**Product**
A small unmanned electric helicopter that carries a light load quickly between two points.

**Who needs it, and why**
- A rental firm hires it out by the day to mines, ports and laboratories, for samples, data recorders and small spare parts.
- Crews change often. Landings are rough, and the craft is packed and unpacked daily.

**Goals and targets**
- Top speed: 210 km/h.
- Flight time: 15 minutes at economical speed.
- Cargo: 1 kg, up to 120 × 45 × 50 mm, held in turns of 3 g. It must not upset the balance.
- Mass ready to fly, without cargo: at most 7.5 kg.
- Touchdown at 1 m/s with cargo, without damage.
- If the drive stops in flight, the pilot can still steer the craft to the ground.

**Handling**
- Packs by hand, without removing the rotor, into the firm's transport case: 1.7 × 0.3 × 0.4 m inside.
- Batteries and cargo are changed in the field in 5 minutes, with one key at most.
- Drive power can be cut from outside, with the covers on.

**Environment and rules**
- -10 to 40 °C, dry weather, landings on grass and gravel.
- Each battery pack is below 160 Wh, the airline limit for spare batteries.

**Volume and cost**
- 100 craft a year.
- A premium product. Days lost to repair matter more than the purchase price, but tooling must pay off at this volume.

**Maker**
We are a small-series aircraft builder. Our own shop and regular suppliers cover machining, gears, sheet metal, castings, composites, plastics moulding and forming, printing, heat treatment, finishing and electronics.

# The design

### What the brief asks of the machine

- **Dash:** I estimate 2.4 kW at the rotor for 210 km/h. At 1,800 rpm that is 12.7 N m.
- **Economical flight:** an estimated 710 W for 0.25 h uses 178 Wh.
- **Turn:** 1 kg at 3 g pulls 30 N on its tray.
- **Touchdown:** 6.3 kg of craft and 1 kg of cargo at 1 m/s bring 3.7 J.

### Layout inside the transport case

| Choice | Taken | Rejected, and why |
|---|---|---|
| Rotors | One of 1,588 mm, with a tail rotor | Coaxial pair: spaced a tenth of their diameter, they raise the height from 358 to about 517 mm; the case has 400 |
| Main drive | Geared motor, 127:13 | Direct drive: the 0.54 kg motor gives 1.54 N m, so 14 N m would take about 4.9 kg of motor |
| Tail drive | Shaft from the rotor | Own motor: dies with the flight battery. Belt: needs retensioning between hires |
| Battery | Two packs of 111 Wh in series | One pack of 222 Wh: over the airline limit |

The 716 mm blades fold back about their bolts and end well ahead of the tail. The body therefore sets the packed length.

### From motor to rotor

The motor gives 0.0193 N m per ampere. At 80 A, through 127:13, that is 15 N m, or 14 after losses. For seconds, 160 A would give 29 N m.

The 128 mm acetal wheel passes through windows in the side plates and fits the 156 mm body, so one stage is enough. Its teeth carry 14 / 0.0635 = 220 N. Over a 17 mm face with a form factor of 0.45, that is 29 MPa. The full peak would double it to 60 MPa, close to acetal's strength. The controller is therefore set to hold the current to 110 A, or 60 × 110 / 160 = 41 MPa, and that for moments only. The teeth's fatigue and backlash at running heat must still be worked out, as warm acetal weakens and swells.

A sprag clutch of 85 N m sits in the wheel's hub. The tail wheel is bolted to the mast side of the clutch, so a freewheeling rotor still drives the tail. A separate control battery keeps the servos alive: 2.1 Ah allows an average of 8.4 A for 15 minutes.

### Holding the blades

A 190 g blade with its centre 0.43 m out pulls 0.19 × 0.43 × 188.5² = 2.9 kN; with its grip, about 3.05 kN. The thrust bearing's static rating is 4.6 kN. The M5 blade bolt works in double shear at 2.9 kN / 39 mm² = 74 MPa. Steel bushes fill the fork, so plain shank and not thread carries the load.

| Axis | Needed | Available |
|---|---|---|
| Main rotor | 12.7 N m, and up to 290 W / 188.5 = 1.5 N m for the tail drive | 14 rated, 20 at 110 A |
| Swashplate, three servos | Blade moments, to be measured | 1 N m on a 22 mm horn: 45 N each |
| Tail rotor | 14 N m / 0.988 m = 14 N of thrust; about 290 W, estimated | 1 N m for seconds: 77 N / (6 × 0.45) = 29 MPa on the tail wheel's teeth, and about 42 MPa on the mitre gears' |
| Tail pitch | To be measured | 0.6 N m on an 11 mm horn: 55 N |

Collective of 12° with 10° of cyclic takes up to about 42° of the servos' 44°.

### A long tail that does not bind

The boom is a 30 × 28 mm carbon tube. Taking 60 GPa, 14 N at the tail bends it about 4 mm. The shaft inside turns at 1,800 × 120/26 = 8,300 rpm, or 138 Hz. Two bearings along the boom keep its free spans below 300 mm, for an estimated whirling speed above 250 Hz.

The shaft is carbon too. An aluminium tube of 838 mm would shorten by about 0.6 mm between 20 and -10 °C and pull the mitre gears hard against the bearings behind them.

### Balance and cargo

Both packs lie in the nose, centred 165 and 210 mm ahead of the mast, against the tail. Cargo lies directly under the mast, so it hardly shifts the balance. The lower pack and the cargo share a drawer that slides out forwards.

### Materials and processes at 100 a year

| Pieces | Material | Process and what it asks |
|---|---|---|
| Canopy, belly, fairing | ABS, 1.2 mm | Thermoformed halves on cheap tools; 2° draft |
| Side plates, flat trays | 6061-T6, 1.5 mm; nose tray 2.5 | Laser cut; the plates' dowel holes milled in one set-up |
| Drawer | 5052-H32, 1.5 mm | Laser cut, ends bent up |
| Bearing blocks, mounts, clamps | 6061-T6 | Milled; both bearing seats bored together |
| Hub, grips, swashplate rings | 7075-T6 | Turned and milled |
| Mast, spindle | 42CrMo4 | Turned, hardened, ground |
| Pinion, clutch races | 16MnCr5 | Case-hardened, ground |
| Main and tail wheels | Acetal | Turned, hobbed |
| Landing bows; skids | PA6; 6061-T6 | Milled; bent bar |
| Rails, keel, rear panel, latch | PA12 | Printed |
| Nose former, fairing bulkhead | Rigid foam | Cut from board |

Injection tools nearly a metre long for the fairing would not pay off on 100 pairs.

Motor, controller, servos, blades, carbon tubes, mitre gears, clutch, bearings, batteries and avionics are bought.

### Wiring

The flight circuit's wires run along the starboard plate, the control supply and most signal wires along the port plate, clipped clear of the gears. A 100 A fuse guards the flight circuit. The arming plug faces aft in the open rear of the belly, so it is pulled with the covers on. No wire crosses a turning joint.

### Building and servicing

Bearing blocks, gears and mast stack into a tower, and both side plates close on it. Motor, landing gear, swashplate, boom, avionics, fairing, tail unit, belly, head and canopy follow.

In the field the crew pulls the arming plug and undoes three canopy screws with a 2 mm key. They slide the canopy off forwards, unplug both packs, undo a thumb screw and draw out the drawer. Two straps free the upper pack. The tail unit comes off whole after two case screws, a gear set screw and the pushrod's ball.

### Check against the brief

| Target | Verdict |
|---|---|
| 210 km/h | To be tested: an estimated 12.7 N m, and up to 1.5 for the tail drive, make 14.2, or 80 × 14.2 / 14 = 81 A. That is 1 % above what the motor bears for good, and a dash lasts less than 4 minutes; speed and motor temperature must be measured |
| 15 minutes | To be tested; 178 of 222 Wh |
| Cargo size | Met for 120 × 45 × 50 mm: room for 50 wide, 58 high and 150 long; the bars under the upper pack limit the height as the drawer slides in, and a servo lead across the bay limits the length |
| Cargo at 3 g | To be tested, 30 N |
| Balance | To be tested; estimated 4 mm behind the mast, before the tail skid, the new tail grips and the ballast against them |
| 7.5 kg | 6.3 kg estimated; to be weighed |
| Touchdown at 1 m/s | Missed: the rear legs bear most of the weight, and at about 1 J each they alone stop only 0.7 m/s. The rear bow must take up 1.5 × 3.7 = 5.6 J before the belly touches, as the craft may grow heavier and its weight pushes on while the legs give; its mountings then carry nearly three times the load, and a drop test must confirm it |
| Landing on grass and gravel | Not shown: above flat ground the belly hangs 10 mm and the tail blades 194 - 147 = 47 mm, so stones and grass can reach them. Taller bows must lift both; the case leaves 400 - 358 = 42 mm for that |
| Steering without drive | To be tested |
| Transport case | Met: at most 1.49 × 0.22 × 0.36 m, in 1.7 × 0.3 × 0.4 |
| 5-minute change | One key, of 2 mm: met; time to be tested |
| Outside cut-off | Met: the arming plug's loop stands about 40 mm behind the belly's edge |
| -10 to 40 °C, dust | To be tested; the gears run open and dry |
| Packs below 160 Wh | Met, 111 Wh |
| 100 a year | Low-cost tooling chosen; not costed |

Weak spots, accepted where no change is named:
- A continuous dash empties 80 % of the battery in less than 4 minutes.
- The lower fin touches flat ground at 2.2° nose-up. A sprung tail skid on the boom must take that contact before fin and tail blades do; ballast in the nose must make up for its weight.
- The tail grips' thrust bearings carry an estimated 680 N of their 830 N. Bearings of at least 1.5 times the load must replace them: 1.5 × 680 = 1,020 N, and more if the grips grow wider and heavier. The tail links, which only just clear the grips, must then move outward.
- At full pitch the side links pass their neighbours by less than 1 mm, so the autopilot must be set to limit the servos' mixing before the first flight.

Four changes are still open and not yet in the model that follows. All of them must be made before release:
- Rear bow: a width and thickness that take up 5.6 / 2 = 2.8 J a leg, with mountings and cut-outs in the belly to suit.
- Both bows: the height that grass and gravel call for.
- Tail skid: its stiffness, and a place to clamp it, as the fairing and the tail case's screws take up the boom's end; then the ballast.
- Tail grips: the larger thrust bearings, with grips, end bearings, yoke and links to suit.

design.py (build123d, millimetres) builds the pieces and their assembly, and ends with product, the parts list, where each made piece names the folder of its shop programs. Its other words: bodies: what moves as one, the first standing still; joins: how the copies of a body hold; joints: a tree, each at 0 in the pose drawn; loops: pins that close a linkage; couples: gears, screws, belts and cables; cables: drawn only; order: each copy with the way it comes from, and how far; show: about six seconds of the product at work; carries: the load of its use; yearly: how many are made in a year; spec: the ratings, loads, sizes and flows of such a product; drives: what moves each axis; tools: tool points with their payload; balances: it walks, flies, swims or balances. Part 1 of 4:

FILE: design.py
"""Electric single-rotor speed helicopter. x aft, y to starboard, z up; the mast stands at x = y = 0."""
import math
from bisect import bisect
from functools import cache
from itertools import accumulate

from build123d import *


# ---- Axes
ROTOR_Z, ROTOR_R, AZIMUTH = 340, 794, -78
BOOM_Z, TAIL_X, TAIL_Y, TAIL_R = 194, 988, 56, 147
SKID_Y, SKID_D, SKID_REAR, SKID_RUN, SKID_BEND_R, SKID_BEND, SKID_TIP = 78, 7, 92, 332, 40, 32, 10
BOW_X, BOW_WIDTH, BOW_SCREW_Y = (-175, 49), 16, 13
BOW_T, BOW_TIP, BOW_SEAT, BOW_KNEE = 10, 5, (18, 2), 32  # thick at the root and at the foot; the seat's half width and height leave the legs room to bend
CLASP_D, CLASP_BORE, CLASP_Z = 10, 7.1, 1.5  # each foot reaches two thirds round its skid

# ---- Fuselage lines. Rows: x, half width, keel, crown, height of the widest line, fullness above and below it
HULL = [(-353, 3, 111, 117, 114, 2, 2), (-346, 11, 102, 126, 114, 2, 2), (-330, 24, 84, 146, 114, 2, 2.2), (-300, 40, 62, 173, 114, 2.1, 2.5),
        (-250, 58, 36, 207, 114, 2.2, 2.9), (-205, 69, 18, 227, 116, 2.2, 3.5), (-160, 75, 8, 243, 119, 2.3, 4.4), (-100, 78, 8, 258, 126, 2.3, 4.4),
        (-40, 78, 8, 264, 130, 2.4, 4.4), (20, 77, 8, 264, 132, 2.5, 4.4), (80, 72, 9, 259, 132, 2.7, 4.2), (140, 65, 15, 252, 132, 2.9, 3.8),
        (214, 55, 30, 240, 130, 3, 3.5)]
BLISTER = [(-228, 44, 49, 57, 53, 2, 2), (-195, 66, 34, 66, 49, 2, 2), (-150, 84, 16, 76, 42, 2.2, 2.8), (-90, 93, 14, 86, 42, 2.4, 3.2),
           (-20, 95, 14, 97, 44, 2.4, 3.2), (50, 90, 15, 98, 46, 2.4, 3.2), (110, 79, 19, 92, 50, 2.4, 3), (195, 50, 36, 80, 56, 2.4, 2.8)]
FAIRING = [(56, 61, 108, 251, 182, 2.6, 2.6), (110, 57, 108, 247, 182, 2.6, 2.5), (170, 50, 112, 239, 182, 2.4, 2.3), (240, 43, 123, 228, 181, 2.2, 2.1),
           (340, 36, 136, 220, 181, 2.1, 2), (500, 30, 149, 216, 184, 2, 2), (700, 27, 159, 214, 188, 2, 2), (860, 25, 163, 214, 191, 2, 2),
           (950, 24, 164, 214, 191, 2, 2)]
# Deck round the mast. Rows: x, half width of the roof, its height, half width at the foot
DECK = [(-112, 20, 240, 40), (-95, 25, 256, 46), (-67, 32, 272, 54), (-35, 39, 285, 60), (5, 43, 291, 63), (45, 42, 290, 62), (80, 37, 286, 57),
        (115, 27, 279, 47), (142, 16, 271, 34), (164, 5, 262, 22)]
DECK_FOOT, DECK_EDGE_R, DECK_CROWN, DECK_HOLE_D = 190, 3, 5, 78
# Fins. Rows: z, leading edge, trailing edge, half thickness
UPPER_FIN = [(200, 850, 936, 6), (215, 878, 938, 5), (222, 892, 947, 4.5), (228, 912, 954, 3.5), (233, 940, 960, 3)]
LOWER_FIN = [(180, 820, 936, 7), (165, 858, 938, 6), (152, 886, 950, 5.5), (135, 908, 966, 5), (90, 962, 1004, 4), (36, 1024, 1046, 3)]
FIN_EDGE, FIN_LEAN = 2.2, 0.5
SKIN, SKIN_DRAFT = 1.2, 2
LAP_GAP, BOND_LINE, TRIM_R = 0.7, 0.18, 11
WALL_PLAY = 0.5  # a formed wall strays so far on its inside
TAPE, CROWN_TAPE_X, KEEL_TAPE_X = (20, 0.4), (72, 840), (186, 812)  # width and thickness; inside the seams
# Trim lines in side view: x, z and the corner's radius
CANOPY_TRIM = [(-232, -20, 0), (-251, 77, TRIM_R), (-166, 93, 200), (-29, 117, 200), (62, 136, 20), (92, 177, 16), (70, 204, 24), (72, 245, 30), (92, 265, 24),
               (200, 265, 0), (200, 320, 0), (-400, 320, 0), (-400, -20, 0)]
BELLY_TRIM = [(-227, -20, 0), (-258, 80, 6), (-166, 100, 200), (-29, 125, 200), (54, 143, TRIM_R), (62, 232, 6), (84, 232, 6), (100, 202, 40), (142, 176, 80),
              (184, 140, 40), (203, 119, 14), (189, 99, 40), (160, 72, 30), (143, 45, 40), (112, 24, 30), (100, -20, 0),
              (62, -20, 0), (62, 26, TRIM_R), (36, 26, TRIM_R), (36, -20, 0), (-128, -20, 0), (-138, 24, 30), (-186, 44, TRIM_R), (-192, -20, 0)]
FAIRING_END = 940
FAIRING_TRIM = [(190, 70, 0), (160, 140, 40), (120, 168, 60), (66, 198, 10), (66, 280, 0), (1080, 280, 0), (1080, 222, 0), (FAIRING_END, 218, 4.2), (FAIRING_END, 160, 4.2),
                (1080, 155, 0), (1080, 10, 0), (300, 10, 0)]
# Shell screws: x, z, the shell's inner and outer face there
FRONT_SCREW, MIDDLE_SCREW, REAR_SCREW = (-165, 80, 71.2, 72.4), (78, 177.5, 66.9, 70.4), (117, 207, 52.7, 54.3)
POST_D, POST_THREAD, CUSHION_D, CUSHION_T, CUSHION_SQUEEZE = 8, 7.5, 7, 2, 0.2
SHELL_HOLE, LATCH_AT, LATCH_SLOPE = 3.6, (77, -5, 286), 8.5  # the screw that shuts the canopy's tails, and the roof's fall there
LATCH, LATCH_BOSS = (16, 22, 2), (8, 5)  # length, reach under the other half and thickness; diameter and height
HOOK_AT, HOOK_SLOPE, HOOK = (-70, 76.7, 118), 10, (24, 10, 6, 1.6)  # on the belly's upper edge: length, pad, lip and its thickness
KEEL_X, KEEL_Z, KEEL_SCREW_Y, KEEL_PAD, KEEL_WEB = (-118, -45, 24), 11.6, 9, (10, 14, 6), (6, 11)  # the pads' length, half width and height; the web's width and height

# ---- Threads and fits
PITCH = {2: 0.4, 3: 0.5, 4: 0.7, 5: 0.8, 6: 1}
CLEAR, PRESS, BOND_PLAY = {3: 3.4, 4: 4.5}, 0.04, 0.02  # BOND_PLAY: room for retaining compound in a bearing's seat
EDGE, END_PLAY, FORK_PLAY, FORK_ROOT, FLAT_DEPTH, FLAT_LENGTH, SHAFT_D = 0.3, 0.1, 0.1, 3, 0.5, 6, 6
DOWEL, TAPPING, PILOT, INSERT = (3, 6), (2.9, 9.5), 2.2, (4, 4)  # dowel pins, tapping screws and their pilot holes, threaded inserts
CLINCH_STUD, STANDOFF, CLINCH_NUT = (3, 8), (4.2, 6), (4, 5.4, 0.9, 7.9, 2)  # the nut's thread, its shank and length, its body and height

# ---- Ball bearings: bore, outside, width
MAST_BEARING, SHAFT_BEARING, BOOM_BEARING = (15, 28, 7), (6, 13, 5), (8, 16, 5)  # 6902, 686, 688
GRIP_BEARING, GRIP_SHIM = (10, 19, 5), (10.1, 13, 1)  # 6800
OUTER_BEARING, GRIP_THRUST, THRUST_SHIM = (9, 20, 6), (9, 19.8, 7), (9.1, 12.5, 1)  # 699, F9-20M
TAIL_BEARING, TAIL_THRUST, TAIL_SHIM = (5, 10, 4), (5, 9.8, 4), (5.1, 6.6, 0.5)  # MR105, F5-10M
CASE_FLANGE = (15, 1.1)  # F686: its flange and the flange's width
CLUTCH_BEARING, CLUTCH, SWASH_BEARING = (20, 32, 7), (20, 28, 12), (30, 42, 10)  # 6804, sprag insert FE 428 Z, 3806
MAST_SEAT, SHAFT_SEAT, BOOM_SEAT, GRIP_SEAT, OUTER_SEAT, TAIL_SEAT, CLUTCH_SEAT = (
    (outside + BOND_PLAY, width) for _, outside, width in (MAST_BEARING, SHAFT_BEARING, BOOM_BEARING, GRIP_BEARING, OUTER_BEARING, TAIL_BEARING, CLUTCH_BEARING))

# ---- Frame
FRAME_Y, PLATE_T, FRAME_Z = 30, 1.5, 32
PLATE_OUTLINE = [(-230, 50, 8), (-206, FRAME_Z, 8), (105, FRAME_Z, 8), (150, 50, 8), (150, 68, 6), (170, 72, 6), (170, 100, 6), (142, 104, 8), (142, 126, 12), (192, 172, 8),
                 (192, 195, 6), (128, 214, 20), (100, 214, 12), (84, 233, 6), (-46, 233, 6), (-112, 186, 20), (-230, 186, 8)]
GEAR_WINDOW = [(-66, 128, 66, 161, 3), (-19, 150, 19, 164, 2), (-16, 150, 16, 172, 2)]  # with the mast drawn out, the gear stack leaves through it
PLATE_WINDOWS = [(-221, 52, -173, 102, 8), (-157, 50, -110, 102, 8), (-102, 58, -78, 82, 5), (-68, 50, -22, 100, 8), (-6, 50, 51, 112, 8), (65, 50, 130, 110, 8),
                 (-221, 118, -170, 172, 8), (-162, 152, -129, 172, 6), (-11, 186, 9, 210, 5), (45, 185, 86, 216, 4), (88, 120, 130, 142, 6), (116, 158, 164, 194, 8)]
SERVO_NOTCH = (10.5, 173.5, 3)  # half width, floor and corner: the rear servo and its screws are reached through it
LINK_NOTCH = (-22.8, 216, -11.5)  # front, floor and back: a side servo's link swings in here when the swashplate tilts down
MOTOR_WINDOW = [(-104, 176, 3), (-50, 176, 4), (-50, 218, 4)]
BLOCK_T, BLOCK_Z, BLOCK_HOLE_Z, BLOCK_HOLE_X, BLOCK_DOWEL_X = 9, (120, 172, 222), 3.5, (-36, -26, 4, 66, 78), (-4, 72)
BLOCK_WAIST, BLOCK_ARM, BLOCK_FRONT, BLOCK_REAR, BLOCK_CORNER = 15.5, 8, (-40, -21), (62, 82), 3.5
BLOCK_WINDOWS = [(-36, -17, -19, 17, BLOCK_CORNER), (19, -9.5, 56, 9.5, BLOCK_CORNER)]
DOWEL_SLOT = (1, DOWEL[0] + 0.02)  # travel and width: a block's front dowel places it, and the rear one, in this slot, only holds it level
SIDE_THREAD = 9
FOOT_BAR, FOOT_BAR_X, FOOT_SCREW_X, KEEL_POST_Y = (16, 10), (BOW_X[0], -63, BOW_X[1]), 4.5, 5
# The battery tray is a drawer: it runs in two rails, and a thumb screw draws it against the rear panel
RAIL_HALF, RAIL_Z, RAIL_LIP, RAIL_WALL, RAIL_PLAY, RAIL_BOSS, RAIL_SCREW_X = 145, FRAME_Z + FOOT_BAR[1], (3, 1.3), 1.2, 0.25, (8, 9), (-135, -90, -30, 30, 90, 135)
TRAY_X, TRAY_HALF, TRAY_Z, TRAY_END = (-243, 140), FRAME_Y - RAIL_WALL - RAIL_PLAY, RAIL_Z + RAIL_LIP[1], (20, 17)  # TRAY_END: half width and height of the upturned ends
TRAY_WINDOW, TRAY_WINDOWS, THUMB_Z = 18, [(-190, -140), (-110, -48), (48, 128)], 54
PANEL_Z, PANEL_T, PANEL_WALL, PANEL_POCKET, PANEL_SCREW_Z = (48, 98), 8, 2, (21, 62, 94), (56, 90)  # PANEL_POCKET: half width, floor and roof
CROSS_BAR, CROSS_SCREW_Y = (8, 6), 14
ESC_BARS, NOSE_BARS = [(-220, 179), (-130, 179)], [(-217, 109), (-162, 109)]  # each bay takes a pack 58 wide and 56 high
NOSE_TRAY_X, NOSE_TRAY_Z, NOSE_TRAY_T, NOSE_TRAY_HALF = (-280, -140), NOSE_BARS[0][1] + CROSS_BAR[1] / 2, 2.5, 27
NOSE_TRAY_WINDOWS = [(-270, -226), (-208, -171)]
TONGUE_X, TONGUE_HALF, FORMER_X, FORMER_Z, FORMER_T, FORMER = -316, 12, -310, 116.5, 8, (34.5, 47)  # FORMER: half width and half height
SADDLE_X, SADDLE_T, SADDLE_DROP, SADDLE_SCREW_Z, SADDLE_DOWEL_Z, CLAMP_GAP, CAP_HALF, CAP_TOP, CLAMP_SCREW_Y = (104, 184), 12, 19, -14, -6, 1, 23, 18, 19
AVIONICS_Z, AVIONICS_HALF, AVIONICS_SCREW_Y = BOOM_Z + CAP_TOP, 16, 12.5

# ---- Transmission
MODULE, SHIFT, BACKLASH, MITRE_MODULE, MITRE_BACKLASH = 1, 0.3, 0.12, 1.25, 0.1
MAIN_TEETH, PINION_TEETH, TAIL_TEETH, COUNTER_TEETH, MITRE_TEETH = 127, 13, 120, 26, 20
MOTOR_X, COUNTER_X = -MODULE * (MAIN_TEETH + PINION_TEETH) / 2, MODULE * (TAIL_TEETH + COUNTER_TEETH) / 2
MAST_D, MAST_BORE, MAST_Z, MAST_TOP, GEAR_BOLT_Z, HUB_BOLT_Z = 15, 12, BLOCK_Z[0] + BLOCK_T - MAST_BEARING[2], 329, 167, 321
MAST_BOLT = (4, 30, 21, 7, 4)  # cross bolts: thread, length, plain shank, head and its height; the shank lies in both walls of the mast
# Turned pieces: steps (diameter, length) or (from diameter, to diameter, length), outside and inside, from the first face
MAST = ([(MAST_D, MAST_TOP - MAST_Z)], [(MAST_BORE, MAST_TOP - MAST_Z)])
SLEEVE_Z, SLEEVE = BLOCK_Z[0] + BLOCK_T, ([(18, 1), (40, 3), (23, 3.5), (CLUTCH[0], 34.5), (18, 0.9)], [(MAST_D, 42.9)])
CLUTCH_Z, CLUTCH_HUB = SLEEVE_Z + 7.5, ([(36, 7.5), (50, 3), (36, 15.5)], [CLUTCH_SEAT, CLUTCH[1:], CLUTCH_SEAT])  # the sprags bear on its hardened bore
COLLAR_Z, COLLAR, COLLAR_FLAT, NUT_SLOT = CLUTCH_Z + 26 + END_PLAY, ([(23, 0.9), (30, 7.5)], [(CLUTCH[0], 8.4)]), 12, 7.1
MAIN_GEAR_Z, MAIN_FACE, MAIN_WEB, MAIN_RIM_D, MAIN_BOLT_R, MAIN_BOLTS = 141, 17, 5, 117, 21.5, 6
TAIL_GEAR_Z, TAIL_FACE, TAIL_RECESS, TAIL_BOLT_R, TAIL_BOLTS = SLEEVE_Z + 1, 6, (41, 3), 16, 4
LIGHTENING = (6, 40, 28)  # count, radius of their circle, diameter
PINION_Z, PINION_D, PINION_HUB, PINION_RELIEF, PINION_FACE = 129, MODULE * (PINION_TEETH + 2 + 2 * SHIFT), 7.5, (10.5, 3), 20.5
PINION = ([(PINION_D, PINION_HUB), PINION_RELIEF, (PINION_D, PINION_FACE)], [(SHAFT_D, PINION_HUB + PINION_RELIEF[1] + PINION_FACE)])
PINION_TEETH_Z, PINION_SCREW_Z = PINION_HUB + PINION_RELIEF[1], PINION_HUB / 2
COUNTER_FACE, COUNTER_SCREW_Z = 8, 13
COUNTER_GEAR = ([(8, 1), (MODULE * (COUNTER_TEETH + 2), COUNTER_FACE), (13, 8)], [(SHAFT_D, 17)])
COUNTER_SPACER = ([(8, BLOCK_Z[1] - SLEEVE_Z - 17 - END_PLAY)], [(6.1, BLOCK_Z[1] - SLEEVE_Z - 17 - END_PLAY)])
COUNTER_Z, COUNTER_TOP = SLEEVE_Z - SHAFT_BEARING[2], BLOCK_Z[2] + BLOCK_T
MITRE_BACK, MITRE_FRONT, MITRE_RIM, MITRE_SCREW, MITRE_HUB = 20, 8, 14, 17, 16
MITRE_GAP = COUNTER_TOP - SHAFT_BEARING[2] - BOOM_Z - MITRE_BACK
MITRE_SPACER = ([(8, MITRE_GAP)], [(6.1, MITRE_GAP)])  # sets the upright gear's mounting distance from the top bearing
MOTOR_Z, MOTOR_D, MOTOR_LENGTH, MOTOR_BOLT_R, MOTOR_SHAFT = 170, 54, 62, 15, 47  # motor face: four M4 on a circle of 30
MOUNT_T, MOUNT_X, MOUNT_HOLE_X, MOUNT_WAIST, MOUNT_BORE, MESH_TRAVEL = 8, (-28, 26), (-22, 20), 19, 18, 2
SUPPORT_Z, SUPPORT_FOOT, SUPPORT_WALL, SUPPORT_HALF, SUPPORT_SCREW, SUPPORT_SINK = 121, 7, (-24, -14), 11, (-19, 6), 8

# ---- Boom and tail drive
BOOM_D, BOOM_WALL, PLUG_FLANGE, PLUG_SPIGOT, BOOM_PLAY, LOCK_HOLE = 30, 1, (35, 2), 25, 0.1, 3.1
BOOM_BORE, BOOM_X = BOOM_D - 2 * BOOM_WALL, (SADDLE_X[0] + SADDLE_T / 2 + PLUG_FLANGE[1], TAIL_X - 30)
# The plug lies in the front clamp; its flange butts on the saddle, which sets the front mitre gear's mounting distance
PLUG_X = COUNTER_X + MITRE_BACK
PLUG = ([(BOOM_D, BOOM_X[0] - PLUG_FLANGE[1] - PLUG_X), PLUG_FLANGE, (BOOM_BORE - BOOM_PLAY, PLUG_SPIGOT)], [SHAFT_SEAT, (10, 1.5), (18, 12.5), (24, PLUG_SPIGOT)])
HOLDER, HOLDER_X, HOLDER_RING = ([(BOOM_BORE - 0.2, 6), (24.5, 2.5), (BOOM_BORE - 0.2, 1.5)], [BOOM_SEAT, (13, 5)]), (385, 665), (24, 2)
STUB, STUB_START, STUB_PIN, STUB_SEATED = ([(SHAFT_D, 50)], []), 8.5, 40, 20
# The drive tube is carbon like the boom, so that heat and cold neither load the bearings behind the mitre gears nor shift their mesh
DRIVE_TUBE, DRIVE_X = (7.96, 0.96), (COUNTER_X + STUB_START + 30, TAIL_X - STUB_START - 30)  # stock tube of 8 x 6, ground outside
GUIDE_X, GUIDE_T, GUIDE_EYE, BULKHEAD_X, BULKHEAD_T, BULKHEAD_BORE = (420, 700), 5, 8, 912, 10, BOOM_D - 0.8

# ---- Servos: standard size, case 40 x 20, holes 48 x 10
SERVO_CASE, SERVO_DEPTH, SERVO_LUG, SERVO_HOLES, SERVO_TOP = (-10, 30, 20), 27.5, 2.5, [(x, y) for x in (-14, 34) for y in (-5, 5)], 9
GROMMET, GROMMET_Z, LEAD_NOTCH, LEAD_GROOVE = (4, 3), -23.5, (4.4, 3.5), 5  # the lead leaves the output's end of the case; notches and grooves let it pass
HORN_R, TAIL_HORN_R, HORN_FACES, HORN_TOP, SERVO_SWING, TAIL_SWING = 22, 11, (11, 14), 15.5, 44, (-25.5, 35.5)
SERVO_Z, SIDE_SERVO_X, REAR_SERVO_X = BLOCK_Z[1] + BLOCK_T - BLOCK_HOLE_Z + 14, -31, 27
BALL_D, BALL_HALF, LINK_LENGTH, LINK_THREAD = 5.8, 4, 18, 10
SHOULDER, SMALL_SHOULDER = (3, 4, 3.96, 4, 7, 3), (2, 3.5, 2.96, 2.6, 4, 1.5)  # shoulder screws: thread and its length, shoulder and its length, head and its height
ELBOW_SHOULDER, LEVER_T = (*SHOULDER[:3], 16, *SHOULDER[4:]), SHOULDER[3] - 2 * END_PLAY

# ---- Swashplate
SWASH_Z, SWASH_R, UPPER_R, UPPER_RISE, LUG, SWASH_ARMS = 255, 38, 28, 10, 7, (0, 120, 240)
LOWER_RING_D, UPPER_RING_D, RING_LIP = 47, 33, 1.5
# The ball slides on the mast; its centre lies between the two rings' link balls. Ball: sphere, width, bore. Each half of the race: outside, width, sphere
PIVOT_RISE, SWASH_BALL, SWASH_RACE = 7, (23, 16, MAST_D + 0.05), (26, 4, 23.06)
DRIVER_Z, DRIVER_HEIGHT, DRIVER_D, DRIVER_PAD, DRIVER_REACH, DRIVER_EAR, DRIVER_SLIT = 291.5, 9, 21, 12, 28, (6, 17, 13.5), 2.5
DRIVER_ARM_HEIGHT, DRIVER_BRIDGE, DRIVER_FORK = 7.5, (15, 21), (ELBOW_SHOULDER[3] - LEVER_T) / 2
GUIDE_SLEEVE, GUIDE_ROLLER = ([(4.45, 15)], [(3.1, 15)]), ([(7.5, 9)], [(4.5, 9)])
SWASH_GUIDE_X, SWASH_GUIDE_T, SWASH_GUIDE_HEIGHT, SWASH_GUIDE_SCREW = 46.5, 4, 52, (60, 11)

# ---- Main head
HUB_Z, HUB_BLOCK, HUB_HALF, HUB_SPIGOT, HUB_STEM = 303, (11, 12, 316), 20, 23, (19, 21.6)
BUTTON = ([(10, 1.5), (26, 32, 1.5), (32, 1), (32, 20, 1.5)], [(3.4, 5.5)])
DAMPER, DAMPER_SEAT = (10, 16, 7), (15.8, 6.7)  # the seat is smaller, which preloads the damper
GRIP_R, BOLT_R, FORK_R, FORK_HALF, FORK_GAP, ARM_FLAT, ARM_FLAT_END, ARM_SCREW_R, PITCH_R = 21, 78, 61, 13.5, 20.2, 12, 42, (29, 37), 32
GRIP_WEB = 14
GRIP = ([(23, 26, 3), (26, 18), (26, 30, 14), (30, 25), (30, 26, 8)], [GRIP_SEAT, (13.5, GRIP_WEB), (OUTER_SEAT[0], 49)])
THRUST_R = GRIP_R + GRIP_BEARING[2] + GRIP_WEB
STACK_R = THRUST_R + GRIP_THRUST[2] + THRUST_SHIM[2] + OUTER_BEARING[2]
SPINDLE_STEP, SPINDLE_THREAD = (34, 4), 16  # where the spindle starts to taper to its ends, and over what length
SPINDLE_END = (OUTER_BEARING[0], STACK_R - sum(SPINDLE_STEP))
SPINDLE = ([SPINDLE_END, (OUTER_BEARING[0], GRIP_BEARING[0], SPINDLE_STEP[1]), (GRIP_BEARING[0], 2 * SPINDLE_STEP[0]), (GRIP_BEARING[0], OUTER_BEARING[0], SPINDLE_STEP[1]), SPINDLE_END], [])
ARM_OUTLINE = [(41, ARM_FLAT, 0), (41, ARM_FLAT + 4, 1), (25, ARM_FLAT + 4, 3), (4, PITCH_R - BALL_HALF, 2), (-3.5, PITCH_R - BALL_HALF, 1), (-3.5, 22, 1), (2, 22, 3), (21, ARM_FLAT, 0)]
# Blades: root thickness and radius, end of the pad, shoulder, chord ahead of and behind the bolt, thickness, trailing edge, tip sweep
BLADE = dict(root=12, radius=15, pad=18, shoulder=57, ahead=18, behind=44, thick=7.6, edge=0.8, sweep=12, length=ROTOR_R - BOLT_R, hole=5.05)
AIRFOIL_STATIONS, AIRFOIL = (0, 0.1, 0.3, 1), (0.22, 0.8, 1)  # shares of the chord and of the greatest thickness
# A steel bush in each cheek fills the fork up to the blade's root, so that the bolt's plain shank works in close double shear
BLADE_BUSH = ([(16, (FORK_GAP - BLADE["root"] - FORK_PLAY) / 2), (7 - BOND_PLAY, FORK_HALF - FORK_GAP / 2)], [(5.02, FORK_HALF - (BLADE["root"] + FORK_PLAY) / 2)])
BLADE_BOLT = (5, 35, 26, 8.5, 3)  # thread, length, plain shank, head and its height

# ---- Tail unit
CASE_NECK, CASE_R, CASE_NOSE, CASE_END = BOOM_X[1] - TAIL_X, 15.5, 11, (21, 4)
CASE_Y, CHEEK_T, CASE_WINDOW = (-25, 18.5), SHAFT_BEARING[2] - CASE_FLANGE[1], (-MITRE_BACK - CASE_FLANGE[1], 18)
CASE_FRONT, CASE_SPIGOT, CASE_BORE, CASE_SCREW_X = CASE_NECK - 30, BOOM_BORE - BOOM_PLAY / 2, 18, -40  # the spigot inside the boom, and the two screws that lock it there
TAIL_SHAFT_Y = (CASE_Y[0], TAIL_Y + 6)
TAIL_GAP = MITRE_FRONT + CASE_Y[1] - SHAFT_BEARING[2] - END_PLAY
TAIL_SPACER = ([(8, TAIL_GAP)], [(6.1, TAIL_GAP)])
TAIL_GRIP_R, TAIL_BOLT, TAIL_FORK_R, TAIL_FORK_HALF, TAIL_FORK_GAP, TAIL_GRIP_END, TAIL_WEB = 7, 37, 28, 7.4, 10.2, 43, 2
TAIL_GRIP_D, TAIL_NECK = 16, (14, 10)  # the neck lets the link pass
TAIL_THRUST_R = TAIL_GRIP_R + TAIL_BEARING[2] + TAIL_WEB
TAIL_STACK_R = TAIL_THRUST_R + TAIL_THRUST[2] + TAIL_SHIM[2] + TAIL_BEARING[2]
TAIL_GRIP = ([TAIL_NECK, (TAIL_GRIP_D, TAIL_GRIP_END - TAIL_GRIP_R - TAIL_NECK[1])], [TAIL_SEAT, (7.5, TAIL_WEB), (TAIL_SEAT[0], TAIL_GRIP_END - TAIL_THRUST_R)])
TAIL_FLOAT = 0.5  # each journal is longer than its bearings, so that the screw clamps its washer on the journal's end
TAIL_JOURNAL = (TAIL_BEARING[0], TAIL_STACK_R - TAIL_GRIP_R + TAIL_FLOAT)
TAIL_HUB = ([TAIL_JOURNAL, (6.5, 0.5), (12, 13 - 2 * TAIL_FLOAT), (6.5, 0.5), TAIL_JOURNAL], [])
TAIL_HUB_THREAD, TAIL_ARM, YOKE_ARM, TAIL_LUG_R, TAIL_LINK, TAIL_WASHER = 8, 11, 10.5, 11.5, 14.5, (3.1, 6.5, 1)
RING_Y, RING_D, RING_BOSS, SLIDER_TRAVEL = 30, 19, CASE_R - 2, (-6.5, 4.9)
SLIDER_Y, SLIDER = CASE_Y[1] - SLIDER_TRAVEL[0], ([(10, 2.5), (BOOM_BEARING[0], 17.6)], [(6.03, 20.1)])
YOKE_Y, YOKE_BOSS, YOKE_T, YOKE_BORE = RING_Y + BOOM_BEARING[2] / 2, 6.5, 5, BOOM_BEARING[0] + BOND_PLAY
CRANK_ARM, CRANK_LUG, CRANK_WIDTH, CRANK_SOCKET = 26, (8, 5), 8.4, 8
CRANK_Z = BOOM_Z - CASE_R - END_PLAY - LEVER_T
CASE_GROOVE = (8, 1)  # width and depth of the groove under the case, in which the end of the bellcrank's ball screw swings
PUSHROD, PUSHROD_Y, PUSHROD_Z, TAIL_SERVO_X = (5, 0.9), RING_Y - CRANK_ARM, CRANK_Z - BALL_HALF, 132
PUSHROD_X = (TAIL_SERVO_X + LINK_LENGTH + 3, TAIL_X - CRANK_ARM - LINK_LENGTH - 3)
TAIL_SERVO_Z, TAIL_MOUNT_T, TAIL_MOUNT_X, TAIL_MOUNT_HOLE_X = PUSHROD_Z - BALL_HALF - HORN_FACES[1], 6, (87, 157), (91, 153)
TAIL_BLADE = dict(root=5, radius=7.5, pad=8, shoulder=20, ahead=10, behind=21, thick=3.4, edge=0.5, sweep=2, length=TAIL_R - TAIL_BOLT, hole=3.05)
TAIL_BUSH = ([(9, (TAIL_FORK_GAP - TAIL_BLADE["root"] - FORK_PLAY) / 2), (4.5 - BOND_PLAY, TAIL_FORK_HALF - TAIL_FORK_GAP / 2)], [(3.02, TAIL_FORK_HALF - (TAIL_BLADE["root"] + FORK_PLAY) / 2)])
TAIL_BLADE_BOLT = (3, 20, 14, 5.5, 2)

# ---- Supply and avionics
PACK, STRAP, MAT_T = (150, 50, 46), (20, 1), 2
# Lower and upper pack: middle, underside and thickness of its tray, straps; they balance the craft on the mast
PACKS = [(-165, TRAY_Z, PLATE_T, (-205, -125)), (-210, NOSE_TRAY_Z, NOSE_TRAY_T, (-252, -186))]
CARGO_MAT, CARGO_STRAP_X, STRAP_SLOT = (80, 50), (-24, 24), (22, 1.6)
CONTROL_PACK, CONTROL_PACK_AT = (105, 17, 34), (-90, 70)
CONTROL_STACK = PLATE_T + MAT_T + CONTROL_PACK[1]
SOCKET, SOCKET_AT, SOCKET_SCREW, POLE = (26, 13, 26), [(-120, 120, 180), (-120, 162, 180), (162, 86, 0)], 7, 6
SOCKET_KEY, PLUG_BODY = [(-11, 1.5), (11, 1.5), (11, 8.5), (8, 11.5), (-11, 11.5)], 14
FUSE, FUSE_AT, FUSE_SCREW = (60, 20, 18), (-38, 108), 15
CLIP_FOOT, CLIP_REACH, CLIP_BORE = (12, 12, 1.5), SOCKET[1] / 2, 7
SWITCH_Z, SWITCH_HOLE = 80, (12.8, 19.1)
MODEM, MODEM_AT = (36, 10, 28), (-148, 135)
AUTOPILOT, AUTOPILOT_AT, GNSS, PAD_T = (44, 36, 14), (-93, 135), (36, 36, 10), 2
BOARD, BOARD_AT, BOARD_HOLES = (80, 50, 1.6), (22, 76), [(x, y) for x in (-36, 36) for y in (-21, 21)]
BOARD_PLUGS = {"battery": (5, -18), "switch": (23, -18), "port servo": (-14, 13), "rear servo": (-1, 13), "tail servo": (12, 13), "starboard servo": (25, 13),
               "autopilot": (-27, 3), "motor controller": (-35, 3)}


# ---- Sketches and features that many pieces share
def outline(corners, plane=Plane.XY):
    """A sketch through corners (u, v) or (u, v, radius)."""
    if sum(a[0] * b[1] - b[0] * a[1] for a, b in zip(corners, corners[1:] + corners[:1])) < 0:
        corners = corners[::-1]
    with BuildSketch(plane) as sketch:
        Polygon(*[c[:2] for c in corners], align=None)
        for u, v, *radius in corners:
            if radius and radius[0]:
                fillet(sketch.vertices().sort_by_distance((u, v, 0))[0], radius[0])
    return sketch.sketch


def window(u0, v0, u1, v1, radius=0, plane=Plane.XY):
    return outline([(u0, v0, radius), (u1, v0, radius), (u1, v1, radius), (u0, v1, radius)], plane)


def disc(d, z=0.0):
    return Plane.XY.offset(z) * Face(Wire.make_circle(d / 2))


def length_of(turned):
    return sum(step[-1] for step in turned[0])


def half_section(turned, edge=EDGE):
    """Corners (r, z) of a turned piece, up the outside and down the inside, with its outer edges chamfered."""
    chains = []
    for steps in turned[0], turned[1] or [(0, length_of(turned))]:
        ends = [0, *accumulate(step[-1] for step in steps)]
        chains.append([p for step, a, b in zip(steps, ends, ends[1:]) for p in (Vector(step[0] / 2, a), Vector(step[-2] / 2, b))])
    ring = chains[0] + chains[1][::-1]
    ring = [p for k, p in enumerate(ring) if (p - ring[k - 1]).length > 1e-6]
    out = []
    for a, p, b in zip(ring[-1:] + ring, ring, ring[1:] + ring[:1]):
        u, v = p - a, b - p
        outer = p in chains[0] or p in (chains[1][0], chains[1][-1])
        square = outer and p.X > 0 and u.normalized().cross(v.normalized()).Z > 0.99 and min(u.length, v.length) > 2.6 * edge > 0
        out += [p - u.normalized() * edge, p + v.normalized() * edge] if square else [p]
    return [(round(p.X, 4), round(p.Y, 4)) for p in out]


def section(turned, edge=EDGE):
    return outline(half_section(turned, edge), Plane.XZ)


def on(origin, z_dir=(0, 0, 1), x_dir=None):
    """The place whose z axis points that way."""
    return Plane(origin, x_dir=x_dir, z_dir=z_dir).location


def sink(places, corners):
    """Takes a round hole of that half section out of the piece at each place; the place's z axis points out of the face."""
    cutter = Solid.revolve(Face(Wire.make_polygon([(r, 0, z) for r, z in corners])), 360, Axis.Z)
    add([cutter.moved(place) for place in places], mode=Mode.SUBTRACT)


def drilled(places, d, depth, lead=0.0):
    sink(places, [(0, 0), (d / 2 + lead, 0), *([(d / 2, -lead)] if lead else []), (d / 2, -depth), (0, -depth)])


def tapped(places, d, depth):
    """A blind thread, with the tap drill's run-out and point under it."""
    core, floor = (d - PITCH[d]) / 2, depth + 3 * PITCH[d]
    sink(places, [(0, 0), (d / 2, 0), (d / 2, -depth), (core, -depth), (core, -floor), (0, -floor - core * math.tan(math.radians(20)))])


def doweled(places):
    """Reamed holes for the dowels, which stand proud by a side plate's thickness."""
    d, depth = DOWEL
    sink(places, [(0, 0), (d / 2, 0), (d / 2, -depth), (0, -depth - d / 2 * math.tan(math.radians(31)))])


def countersunk(places, d, depth):
    sink(places, [(0, 0), (1.12 * d, 0), (CLEAR[d] / 2, CLEAR[d] / 2 - 1.12 * d), (CLEAR[d] / 2, -depth), (0, -depth)])


def circle_of(count, radius, z, first=0.0, way=(0, 0, 1)):
    return [Rot(0, 0, first + 360 * k / count) * on((radius, 0, z), way) for k in range(count)]


def both_sides(spots, y=FRAME_Y):
    """Places (x, z) on the port side, then on the starboard side, facing outward."""
    return [on((x, side * y, z), (0, side, 0)) for side in (-1, 1) for x, z in spots]


def tooth_outline(teeth, shift=0.0, z=0.0):
    """An involute spur gear of 20 degrees, with a tooth on the x axis."""
    pitch, angle = MODULE * teeth / 2, math.radians(20)
    base, root, tip = pitch * math.cos(angle), pitch + MODULE * (shift - 1.25), pitch + MODULE * (shift + 1)
    involute = lambda a: math.tan(a) - a
    half = lambda r: (MODULE * (math.pi / 2 + 2 * shift * math.tan(angle)) - BACKLASH) / (2 * pitch) + involute(angle) - involute(math.acos(min(base / r, 1)))
    at = lambda r, turn: Vector(r * math.cos(turn), r * math.sin(turn), z)
    low, step, edges = max(base, root), 2 * math.pi / teeth, []
    for k in range(teeth):
        for side in (-1, 1):
            edges.append(Edge.make_three_point_arc(*(at(r, k * step + side * half(r)) for r in (low, (low + tip) / 2, tip))))
            if low > root:
                edges.append(Edge.make_line(at(root, k * step + side * half(low)), at(low, k * step + side * half(low))))
        edges.append(Edge.make_line(at(tip, k * step - half(tip)), at(tip, k * step + half(tip))))
        edges.append(Edge.make_line(at(root, k * step + half(low)), at(root, (k + 1) * step - half(low))))
    return Face(Wire(edges))


def flat_on_shaft(z):
    """A flat for a set screw, facing +x on a shaft along z."""
    extrude(window(SHAFT_D / 2 - FLAT_DEPTH, -SHAFT_D, SHAFT_D, SHAFT_D, 0, Plane.XY.offset(z - FLAT_LENGTH / 2)), FLAT_LENGTH, mode=Mode.SUBTRACT)


def lead_notch(place):
    """A sketch of the notch for a servo's lead, beside the end of its case; the place's x axis points away from the case."""
    return place * window(-LEAD_NOTCH[0], -LEAD_NOTCH[0] / 2, LEAD_NOTCH[1], LEAD_NOTCH[0] / 2, 1.6)


def plain_turned(turned, edge=EDGE):
    with BuildPart() as piece:
        revolve(section(turned, edge), Axis.Z)
    return piece.part


def tube(d, wall, length):
    with BuildPart() as piece:
        with BuildSketch():
            Circle(d / 2)
            Circle(d / 2 - wall, mode=Mode.SUBTRACT)
        extrude(amount=length)
    return piece.part


# ---- Fuselage surfaces: the port half; the starboard half is its mirror image
def even(rows, count):
    """Rows at even steps, on curves that pass through the given ones and never overshoot them."""
    steps = [math.hypot(b[0] - a[0], max(abs(v - u) for u, v in zip(a[1:4], b[1:4]))) for a, b in zip(rows, rows[1:])]
    rates = [[(v - u) / h for u, v in zip(a, b)] for a, b, h in zip(rows, rows[1:], steps)]
    slopes = [rates[0], *([2 * p * q / (p + q) if p * q > 0 else 0 for p, q in zip(a, b)] for a, b in zip(rates, rates[1:])), rates[-1]]
    out = []
    for i in range(count):
        s, k = sum(steps) * i / (count - 1), 0
        while k < len(steps) - 1 and s > steps[k]:
            s, k = s - steps[k], k + 1
        t, h = s / steps[k], steps[k]
        out.append([(1 + 2 * t) * (1 - t) ** 2 * a + t * (1 - t) ** 2 * h * p + t * t * (3 - 2 * t) * b + t * t * (t - 1) * h * q
                    for a, b, p, q in zip(rows[k], rows[k + 1], slopes[k], slopes[k + 1])])
    return out


def inset(rows, wall, inward):
    """The rows of the face that lies one wall further in; inward is the way that each of the first sizes goes."""
    out = []
    for k, row in enumerate(rows):
        a, b = rows[max(k - 1, 0)], rows[min(k + 1, len(rows) - 1)]
        rates = [(b[i] - a[i]) / (b[0] - a[0]) for i in range(1, len(inward) + 1)]
        lean = sum(way * rate for way, rate in zip(inward, rates)) / len(rates)
        shift = -wall * lean / math.hypot(1, lean)
        out.append([row[0] + shift, *(v + rate * shift + way * wall * math.hypot(1, rate) for v, rate, way in zip(row[1:], rates, inward)), *row[len(inward) + 1:]])
    return out


def frame(x, half, keel, crown, mid, above, below, count=16):
    """Half an oval from crown to keel, with draft toward the centre plane, and running a little past it."""
    lean, fine = math.tan(math.radians(SKIN_DRAFT)), []
    for k in range(401):
        turn = math.pi * k / 400
        high, n = (crown - mid, above) if k <= 200 else (keel - mid, below)
        y = half * abs(math.sin(turn)) ** (2 / n) * (0 < k < 400)
        fine.append(Vector(x, -y, mid + (high - math.copysign(y * lean, high)) * abs(math.cos(turn)) ** (2 / n) * (k != 200)))
    run = [0, *accumulate((b - a).length for a, b in zip(fine, fine[1:]))]
    step = run[-1] / count
    spots = [(bisect(run, k * step) - 1, k * step) for k in range(1, count)]
    points = [fine[0], *(fine[i] + (fine[i + 1] - fine[i]) * ((s - run[i]) / (run[i + 1] - run[i])) for i, s in spots), fine[-1]]
    curve = Edge.make_spline([Vector(x, step, crown + step * lean), *points, Vector(x, step, keel - step * lean)], parameters=list(range(count + 3)))
    return Wire([curve, Edge.make_line(curve @ 1, curve @ 0)])


def port_half(frames):
    """The loft through the frames, up to the bond line."""
    return Solid.make_loft(frames).split(Plane.XZ.offset(BOND_LINE / 2))


def lofted(rows, wall=0.0, count=30):
    """Half a smooth body through the rows; with a wall, the room inside it, which runs past the open ends."""
    rows = inset(even(rows, count), wall, (-1, 1, -1))
    rows[-1][0] += wall
    rows[0][0] -= wall * (rows[0][1] > 40)
    return port_half([frame(*r) for r in rows])


def deck_frame(x, roof, top, foot, radius):
    lean = math.tan(math.radians(DECK_CROWN))
    a, b, c, d = (Vector(x, y, z) for y, z in ((5, top + 5 * lean), (-roof, top - roof * lean), (-foot, DECK_FOOT), (5, DECK_FOOT)))
    u, v = (a - b).normalized(), (c - b).normalized()
    reach = radius / math.tan(math.radians(u.get_angle(v)) / 2)
    p, q = b + u * reach, b + v * reach
    return Wire([Edge.make_line(a, p), Edge.make_tangent_arc(p, -u, q), Edge.make_line(q, c), Edge.make_line(c, d), Edge.make_line(d, a)])


def deck(wall=0.0):
    rows = inset(even(DECK, 18), wall, (-1, -1, -1))
    rows[-1][0] += 2 * wall
    return port_half([deck_frame(*r, DECK_EDGE_R - wall) for r in rows])


def fin(rows, wall=0.0):
    """Half a fin with a crowned flank and drafted edges, lofted from its root to its tip."""
    rows, frames = even(rows, 111), []
    for k in [k for k, row in enumerate(rows) if abs(row[0] - rows[-1][0]) >= wall][::-10][::-1]:
        (z, front, back, half), before, after = rows[k], rows[max(k - 3, 0)], rows[min(k + 3, len(rows) - 1)]
        lead, trail = (wall * math.hypot(1, (after[i] - before[i]) / (after[0] - before[0])) for i in (1, 2))
        front, back, half, edge = front + lead, back - trail, half - wall, FIN_EDGE - wall
        a, b, c, d = (Vector(x, y, z) for x, y in ((front - FIN_LEAN, 2), (front + FIN_LEAN, -edge), (back - FIN_LEAN, -edge), (back + FIN_LEAN, 2)))
        flank = Edge.make_spline([b, Vector((front + back) / 2, -half, z), c], parameters=[0, 1, 2])
        frames.append(Wire([Edge.make_line(a, b), flank, Edge.make_line(c, d), Edge.make_line(d, a)]))
    return port_half(frames)


@cache
def hull(wall=0.0):
    return lofted(HULL, wall, 40)


@cache
def canopy_body(wall=0.0):
    return hull(wall).fuse(deck(wall))


@cache
def belly_body(wall=0.0):
    return hull(SKIN + LAP_GAP + wall).fuse(lofted(BLISTER, wall, 20))


@cache
def fairing_body(wall=0.0):
    return lofted(FAIRING, wall).fuse(fin(UPPER_FIN, wall), fin(LOWER_FIN, wall))


def shell(body, trim, screws):
    with BuildPart() as piece:
        add(body())
        add(body(SKIN), mode=Mode.SUBTRACT)
        extrude(outline(trim, Plane.XZ.offset(-10)), 130, mode=Mode.INTERSECT)
        drilled([on((x, -outer - 5, z), (0, -1, 0)) for x, z, inner, outer in screws], SHELL_HOLE, 14)
    return piece.part


def starboard(port):
    with BuildPart() as piece:
        add(port)
        mirror(about=Plane.XZ, mode=Mode.REPLACE)
    return piece.part


LATCH_PLACE = Pos(LATCH_AT) * Rot(0, LATCH_SLOPE, 0) * Rot(DECK_CROWN, 0, 0)
KEEL_SCREWS = [Pos(x, 0, KEEL_Z) * Rot(side * SKIN_DRAFT, 0, 0) * on((0, side * KEEL_SCREW_Y, 0), (0, 0, -1)) for side in (-1, 1) for x in KEEL_X]


@cache
def canopy_half():
    """The halves are bonded and taped ahead of the mast; behind it a screw shuts them, and they spring open when the canopy is taken off."""
    with BuildPart() as piece:
        add(shell(canopy_body, CANOPY_TRIM, [MIDDLE_SCREW]))
        extrude(disc(DECK_HOLE_D, 270), 30, mode=Mode.SUBTRACT)
    return piece.part


def make_port_canopy():
    with BuildPart() as piece:
        add(canopy_half())
        drilled([LATCH_PLACE * Pos(0, 0, 2)], SHELL_HOLE, 6)
    return piece.part


def make_starboard_canopy():
    return starboard(canopy_half())


@cache
def make_port_belly():
    """Its front and upper edges lie under the canopy, and its keel edge is screwed to the keel; the rear is open as the outlet of the cooling air."""
    with BuildPart() as piece:
        add(shell(belly_body, BELLY_TRIM, [FRONT_SCREW, MIDDLE_SCREW]))
        drilled([place * Pos(0, 0, 3) for place in KEEL_SCREWS[:len(KEEL_X)]], SHELL_HOLE, 5)
    return piece.part


def make_starboard_belly():
    return starboard(make_port_belly())


@cache
def make_port_fairing():
    return shell(fairing_body, FAIRING_TRIM, [REAR_SCREW])


def make_starboard_fairing():
    return starboard(make_port_fairing())


def seam_tape(body, corners):
    """Glass tape, laid wet over the inside of a seam, within that outline in side view"""
    strip = Solid.extrude(outline(corners, Plane.XZ).face(), (0, -TAPE[0] / 2, 0))
    with BuildPart() as piece:
        add(body(SKIN).moved(Pos(0, BOND_LINE / 2, 0)))
        add(strip, mode=Mode.INTERSECT)
        add(body(SKIN + TAPE[1]).moved(Pos(0, BOND_LINE / 2, 0)), mode=Mode.SUBTRACT)
        mirror(about=Plane.XZ)
    return piece.part


def make_canopy_tape():
    end = -DECK_HOLE_D / 2 - 2
    return seam_tape(canopy_body, [(-400, 0), (-254, 0), (-254, 150), (end, 150), (end, 320), (-400, 320)])


def make_crown_tape():
    return seam_tape(fairing_body, [(x, z) for x, z in zip(CROWN_TAPE_X + CROWN_TAPE_X[::-1], (BOOM_Z, BOOM_Z, 280, 280))])


def make_keel_tape():
    return seam_tape(fairing_body, [(x, z) for x, z in zip(KEEL_TAPE_X + KEEL_TAPE_X[::-1], (90, 90, BOOM_Z, BOOM_Z))])


def make_canopy_latch():
    """Bonded under the starboard tail's roof; the port tail is screwed to it. The screw lies on z, and the ridge along x"""
    length, reach, thick = LATCH
    ridge, drop = -LATCH_AT[1], reach * math.tan(math.radians(2 * DECK_CROWN))
    with BuildPart() as piece:
        extrude(outline([(-ridge, 0), (ridge, 0), (ridge + reach, -drop), (ridge + reach, -drop - thick), (ridge, -thick), (-ridge, -thick)], Plane.YZ), length / 2, both=True)
        extrude(disc(LATCH_BOSS[0]), -LATCH_BOSS[1])
        drilled([on((0, 0, 0))], INSERT[0], LATCH_BOSS[1])
    return piece.part


def make_canopy_hook():
    """Bonded into the canopy with its face z = 0; its lip slides behind the belly's upper edge, which lies along x"""
    length, pad, lip, thick = HOOK
    gap = LAP_GAP + SKIN + 0.3
    with BuildPart() as piece:
        extrude(outline([(1, 0), (1 + pad, 0), (1 + pad, thick), (3, gap + thick), (-lip, gap + thick + 1), (-lip, gap + 1.4), (-lip / 2, gap), (1, gap)], Plane.YZ), length / 2, both=True)
    return piece.part


def make_keel():
    """Hangs from the middle foot bar; both halves of the belly are screwed to its pads"""
    length, half, height = KEEL_PAD
    rise, post_x = half * math.tan(math.radians(SKIN_DRAFT)), FOOT_BAR_X[1]
    screws = [on((post_x, side * KEEL_POST_Y, KEEL_Z), (0, 0, -1)) for side in (-1, 1)]
    with BuildPart() as piece:
        for x in KEEL_X:
            extrude(outline([(0, KEEL_Z), (half, KEEL_Z + rise), (half, KEEL_Z + height), (-half, KEEL_Z + height), (-half, KEEL_Z + rise)], Plane.YZ.offset(x)), length / 2, both=True)
        extrude(window(KEEL_X[0], -KEEL_WEB[0] / 2, KEEL_X[-1], KEEL_WEB[0] / 2, 0, Plane.XY.offset(KEEL_Z + 1)), KEEL_WEB[1])
        extrude(window(post_x - 6, -KEEL_POST_Y - 5, post_x + 6, KEEL_POST_Y + 5, 3, Plane.XY.offset(KEEL_Z + 1)), FRAME_Z - KEEL_Z - 1)
        drilled(screws, CLEAR[3], FRAME_Z)
        drilled(screws, 6.2, FRAME_Z - KEEL_Z - 5)
        drilled(KEEL_SCREWS, INSERT[0], 2 * height)
    return piece.part


def make_bulkhead():
    """Foam ring that centres the fairing's end on the boom"""
    _, half, keel, crown, _, _, _ = FAIRING[-1]
    with BuildPart() as piece:
        with BuildSketch():
            with Locations((0, (keel + crown) / 2 - BOOM_Z)):
                SlotOverall(crown - keel - 2 * SKIN + 0.8, 2 * (half - SKIN) + 0.8, rotation=90)
            Circle(BULKHEAD_BORE / 2, mode=Mode.SUBTRACT)
            with Locations((PUSHROD_Y, PUSHROD_Z - BOOM_Z - 6)):
                SlotOverall(21, 9, rotation=90, mode=Mode.SUBTRACT)
        extrude(amount=BULKHEAD_T)
    return piece.part


def make_nose_former():
    """Rigid foam, bonded into the canopy with a fillet; its slot goes over the nose tray's tongue"""
    with BuildPart() as piece:
        with BuildSketch():
            Ellipse(*FORMER)
            with Locations((0, NOSE_TRAY_Z + NOSE_TRAY_T / 2 - FORMER_Z)):
                SlotCenterToCenter(2 * TONGUE_HALF, NOSE_TRAY_T + 0.2, mode=Mode.SUBTRACT)
        extrude(amount=FORMER_T)
    return piece.part


def post_steps(screw):
    return [(POST_D, round(screw[2] - CUSHION_T + CUSHION_SQUEEZE - FRAME_Y - PLATE_T, 1))], []


def post(screw):
    steps = post_steps(screw)
    with BuildPart() as piece:
        revolve(section(steps), Axis.Z)
        tapped([on((0, 0, 0), (0, 0, -1)), on((0, 0, length_of(steps)))], 3, POST_THREAD)
    return piece.part


def make_front_post():
    return post(FRONT_SCREW)


def make_middle_post():
    return post(MIDDLE_SCREW)


def make_rear_post():
    return post(REAR_SCREW)


# ---- Landing gear
def make_skid():
    with BuildPart() as piece:
        with BuildLine(Plane.XZ) as path:
            run = Line((0, 0), (-SKID_RUN, 0))
            bend = JernArc(run @ 1, run % 1, SKID_BEND_R, -SKID_BEND)
            Line(bend @ 1, bend @ 1 + (bend % 1) * SKID_TIP)
        with BuildSketch(Plane.YZ):
            Circle(SKID_D / 2)
        sweep(path=path.line)
        chamfer(piece.faces().filter_by(GeomType.PLANE).edges(), 1)
    return piece.part

def make_bow():
    """A tapered leaf spring of nylon; x runs across the aircraft, y up."""
    foot, (seat, rise) = SKID_D / 2, BOW_SEAT
    top, under = FRAME_Z - rise, FRAME_Z - rise - BOW_T
    outer, inner = (SKID_Y + BOW_TIP / 2 + 0.5, foot + 1), (SKID_Y - BOW_TIP + 0.5, foot + 0.5)
    with BuildPart() as piece:
        with BuildSketch() as plan:
            with BuildLine():
                Polyline((0, FRAME_Z), (seat, FRAME_Z), (seat + 3 * rise, top), (BOW_KNEE, top))
                TangentArc((BOW_KNEE, top), outer, tangent=(1, 0))
                Line(outer, inner)
                TangentArc((BOW_KNEE, under), inner, tangent=(1, 0))
                Polyline((BOW_KNEE, under), (0, under), (0, FRAME_Z))
            make_face()
            with Locations((SKID_Y, foot)):
                Circle(CLASP_D / 2)
            fillet(plan.vertices().filter_by(lambda v: v.Y > foot and v.X < SKID_Y + CLASP_D / 2 - 0.01 and abs(math.hypot(v.X - SKID_Y, v.Y - foot) - CLASP_D / 2) < 0.01), 3.2)
            add(window(0, -foot, 2 * SKID_Y, CLASP_Z), mode=Mode.SUBTRACT)
            with Locations((SKID_Y, foot)):
                Circle(CLASP_BORE / 2, mode=Mode.SUBTRACT)
            mirror(about=Plane.YZ)
        extrude(amount=BOW_WIDTH / 2, both=True)
        drilled([on((side * BOW_SCREW_Y, FRAME_Z, 0), (0, 1, 0)) for side in (-1, 1)], CLEAR[4], BOW_T + rise)
    return piece.part


# ---- Frame
BLOCK_SCREW_Z = (BLOCK_Z[0] + BLOCK_HOLE_Z, BLOCK_Z[1] + BLOCK_T - BLOCK_HOLE_Z, BLOCK_Z[2] + BLOCK_HOLE_Z)
SERVO_SPOTS = [(x, z) for z in BLOCK_SCREW_Z[1:] for x in BLOCK_HOLE_X[:2]]
BLOCK_SPOTS = [(x, z) for z in BLOCK_SCREW_Z for x in BLOCK_HOLE_X if (x, z) not in SERVO_SPOTS + [MIDDLE_SCREW[:2]]]
MOUNT_SPOTS = [(MOTOR_X + x, MOTOR_Z - MOUNT_T / 2) for x in MOUNT_HOLE_X]
BAR_SPOTS = [*((x + way * FOOT_SCREW_X, FRAME_Z + FOOT_BAR[1] / 2) for x in FOOT_BAR_X for way in (-1, 1)), *ESC_BARS, *NOSE_BARS,
             *((x, BOOM_Z + SADDLE_SCREW_Z) for x in SADDLE_X), *((x, TAIL_SERVO_Z - TAIL_MOUNT_T / 2) for x in TAIL_MOUNT_HOLE_X)]
DOWEL_SPOTS = [*((x, z) for z in BLOCK_SCREW_Z for x in BLOCK_DOWEL_X), *((x, BOOM_Z + SADDLE_DOWEL_Z) for x in SADDLE_X)]
SLOT_SPOTS = [(BLOCK_DOWEL_X[1], z) for z in BLOCK_SCREW_Z]
REAMED_SPOTS = [spot for spot in DOWEL_SPOTS if spot not in SLOT_SPOTS]
RAIL_SPOTS, PANEL_SPOTS = [(FOOT_BAR_X[1] + x, RAIL_Z - RAIL_BOSS[0] / 2) for x in RAIL_SCREW_X], [(TRAY_X[1] + PANEL_T / 2, z) for z in PANEL_SCREW_Z]
SOCKET_SPOTS = [(x, z + way * SOCKET_SCREW) for x, z, _ in SOCKET_AT for way in (-1, 1)]
POST_SPOTS, BOARD_SPOTS = [FRONT_SCREW[:2], REAR_SCREW[:2]], [(BOARD_AT[0] + x, BOARD_AT[1] + z) for x, z in BOARD_HOLES]
FUSE_SPOTS = [(FUSE_AT[0] + way * FUSE_SCREW, FUSE_AT[1]) for way in (-1, 1)]


def make_side_plate():
    """x aft, y up."""
    half, floor, corner = SERVO_NOTCH
    with BuildPart() as piece:
        with BuildSketch():
            add(outline(PLATE_OUTLINE))
            add([window(*w) for w in GEAR_WINDOW + PLATE_WINDOWS] + [outline(MOTOR_WINDOW)], mode=Mode.SUBTRACT)
            add(window(REAR_SERVO_X - half, floor, REAR_SERVO_X + half, SWASH_Z, corner), mode=Mode.SUBTRACT)
            add(window(*LINK_NOTCH, SWASH_Z, 1.6), mode=Mode.SUBTRACT)
            with Locations((SIDE_SERVO_X, SERVO_Z + 10)):
                RectangleRounded(SERVO_CASE[2] + 1, 41, 1.6, mode=Mode.SUBTRACT)
            add(lead_notch(Pos(SIDE_SERVO_X, SERVO_Z + SERVO_CASE[0]) * Rot(0, 0, -90)), mode=Mode.SUBTRACT)
            with Locations(*((CONTROL_PACK_AT[0], CONTROL_PACK_AT[1] + way * (CONTROL_PACK[2] / 2 + 1.6)) for way in (-1, 1))):
                SlotCenterToCenter(STRAP[0] + 2, 3.2, mode=Mode.SUBTRACT)
            with Locations(*MOUNT_SPOTS):
                SlotCenterToCenter(MESH_TRAVEL, CLEAR[3], mode=Mode.SUBTRACT)
            with Locations(*SERVO_SPOTS, *BLOCK_SPOTS, MIDDLE_SCREW[:2], *BAR_SPOTS, *RAIL_SPOTS, *PANEL_SPOTS, *SOCKET_SPOTS, *FUSE_SPOTS):
                Circle(CLEAR[3] / 2, mode=Mode.SUBTRACT)
            with Locations(*SLOT_SPOTS):
                SlotCenterToCenter(*DOWEL_SLOT, mode=Mode.SUBTRACT)
            for spots, d in (REAMED_SPOTS, DOWEL[0]), (POST_SPOTS, CLINCH_STUD[0]), (BOARD_SPOTS, STANDOFF[0]):
                with Locations(*spots):
                    Circle(d / 2, mode=Mode.SUBTRACT)
        extrude(amount=PLATE_T)
    return piece.part


def make_bearing_block():
    """Carries mast and countershaft; the middle one of the three lies face down. The arms beside the mast take the rotor's load to the plates."""
    r = BLOCK_CORNER
    side = [(BLOCK_FRONT[0], FRAME_Y, 1), (BLOCK_FRONT[1], FRAME_Y, 1), (BLOCK_FRONT[1], 20, r), (-BLOCK_ARM, BLOCK_WAIST, r), (-BLOCK_ARM, FRAME_Y, 1), (BLOCK_ARM, FRAME_Y, 1),
            (BLOCK_ARM, BLOCK_WAIST, 6), (BLOCK_REAR[0], BLOCK_WAIST, r), (BLOCK_REAR[0], FRAME_Y, 1), (BLOCK_REAR[1], FRAME_Y, 1)]
    with BuildPart() as piece:
        extrude(outline(side + [(x, -y, radius) for x, y, radius in side[::-1]]), BLOCK_T)
        for cutout in BLOCK_WINDOWS:
            extrude(window(*cutout), BLOCK_T, mode=Mode.SUBTRACT)
        extrude(window(SIDE_SERVO_X - LEAD_GROOVE / 2, -FRAME_Y, SIDE_SERVO_X + LEAD_GROOVE / 2, FRAME_Y), LEAD_NOTCH[1], mode=Mode.SUBTRACT)
        for x, seat, (_, outside, _) in (0, MAST_SEAT, MAST_BEARING), (COUNTER_X, SHAFT_SEAT, SHAFT_BEARING):
            drilled([on((x, 0, BLOCK_T))], *seat, EDGE)
            drilled([on((x, 0, BLOCK_T))], outside - 3, BLOCK_T)
        tapped(both_sides([(x, BLOCK_HOLE_Z) for x in BLOCK_HOLE_X]), 3, SIDE_THREAD)
        doweled(both_sides([(x, BLOCK_HOLE_Z) for x in BLOCK_DOWEL_X]))
        drilled(both_sides([(REAR_SERVO_X + y, BLOCK_HOLE_Z) for y in (-5, 5)], BLOCK_WAIST), 3, 7)
        drilled([on((SWASH_GUIDE_SCREW[0], way * SWASH_GUIDE_SCREW[1], BLOCK_T)) for way in (-1, 1)], 3, BLOCK_T)
    return piece.part


def make_foot_bar():
    width, height = FOOT_BAR
    with BuildPart() as piece:
        extrude(window(-width / 2, -FRAME_Y, width / 2, FRAME_Y), height)
        tapped(both_sides([(way * FOOT_SCREW_X, height / 2) for way in (-1, 1)]), 3, SIDE_THREAD)
        drilled([on((0, way * BOW_SCREW_Y, height)) for way in (-1, 1)], 4, height)
        drilled([on((0, way * KEEL_POST_Y, height)) for way in (-1, 1)], 3, height)
    return piece.part


def make_cross_bar():
    width, height = CROSS_BAR
    with BuildPart() as piece:
        Box(width, 2 * FRAME_Y, height)
        tapped(both_sides([(0, 0)]), 3, SIDE_THREAD)
        drilled([on((0, way * CROSS_SCREW_Y, height / 2)) for way in (-1, 1)], 3, height)
    return piece.part


def make_tray_rail():
    """Lies on the foot bars at z = 0, against a side plate at y = FRAME_Y; the lips are flared at both ends."""
    (reach, lip), (boss, depth) = RAIL_LIP, RAIL_BOSS
    roof = lip + PLATE_T + RAIL_PLAY
    with BuildPart() as piece:
        extrude(window(FRAME_Y - reach, 0, FRAME_Y, roof + lip, 0, Plane.YZ), RAIL_HALF, both=True)
        mouth = [(RAIL_HALF, lip - 0.5), (RAIL_HALF - 4, lip)]
        side = [*mouth[::-1], (RAIL_HALF, roof + 0.5), (RAIL_HALF - 4, roof)]
        extrude(outline(side + [(-x, z) for x, z in side[::-1]], Plane.XZ), RAIL_WALL - FRAME_Y, mode=Mode.SUBTRACT)
        for x in RAIL_SCREW_X:
            extrude(window(x - boss / 2, FRAME_Y - depth, x + boss / 2, FRAME_Y), -boss)
        drilled([on((x, FRAME_Y, -boss / 2), (0, 1, 0)) for x in RAIL_SCREW_X], PILOT, depth)
    return piece.part
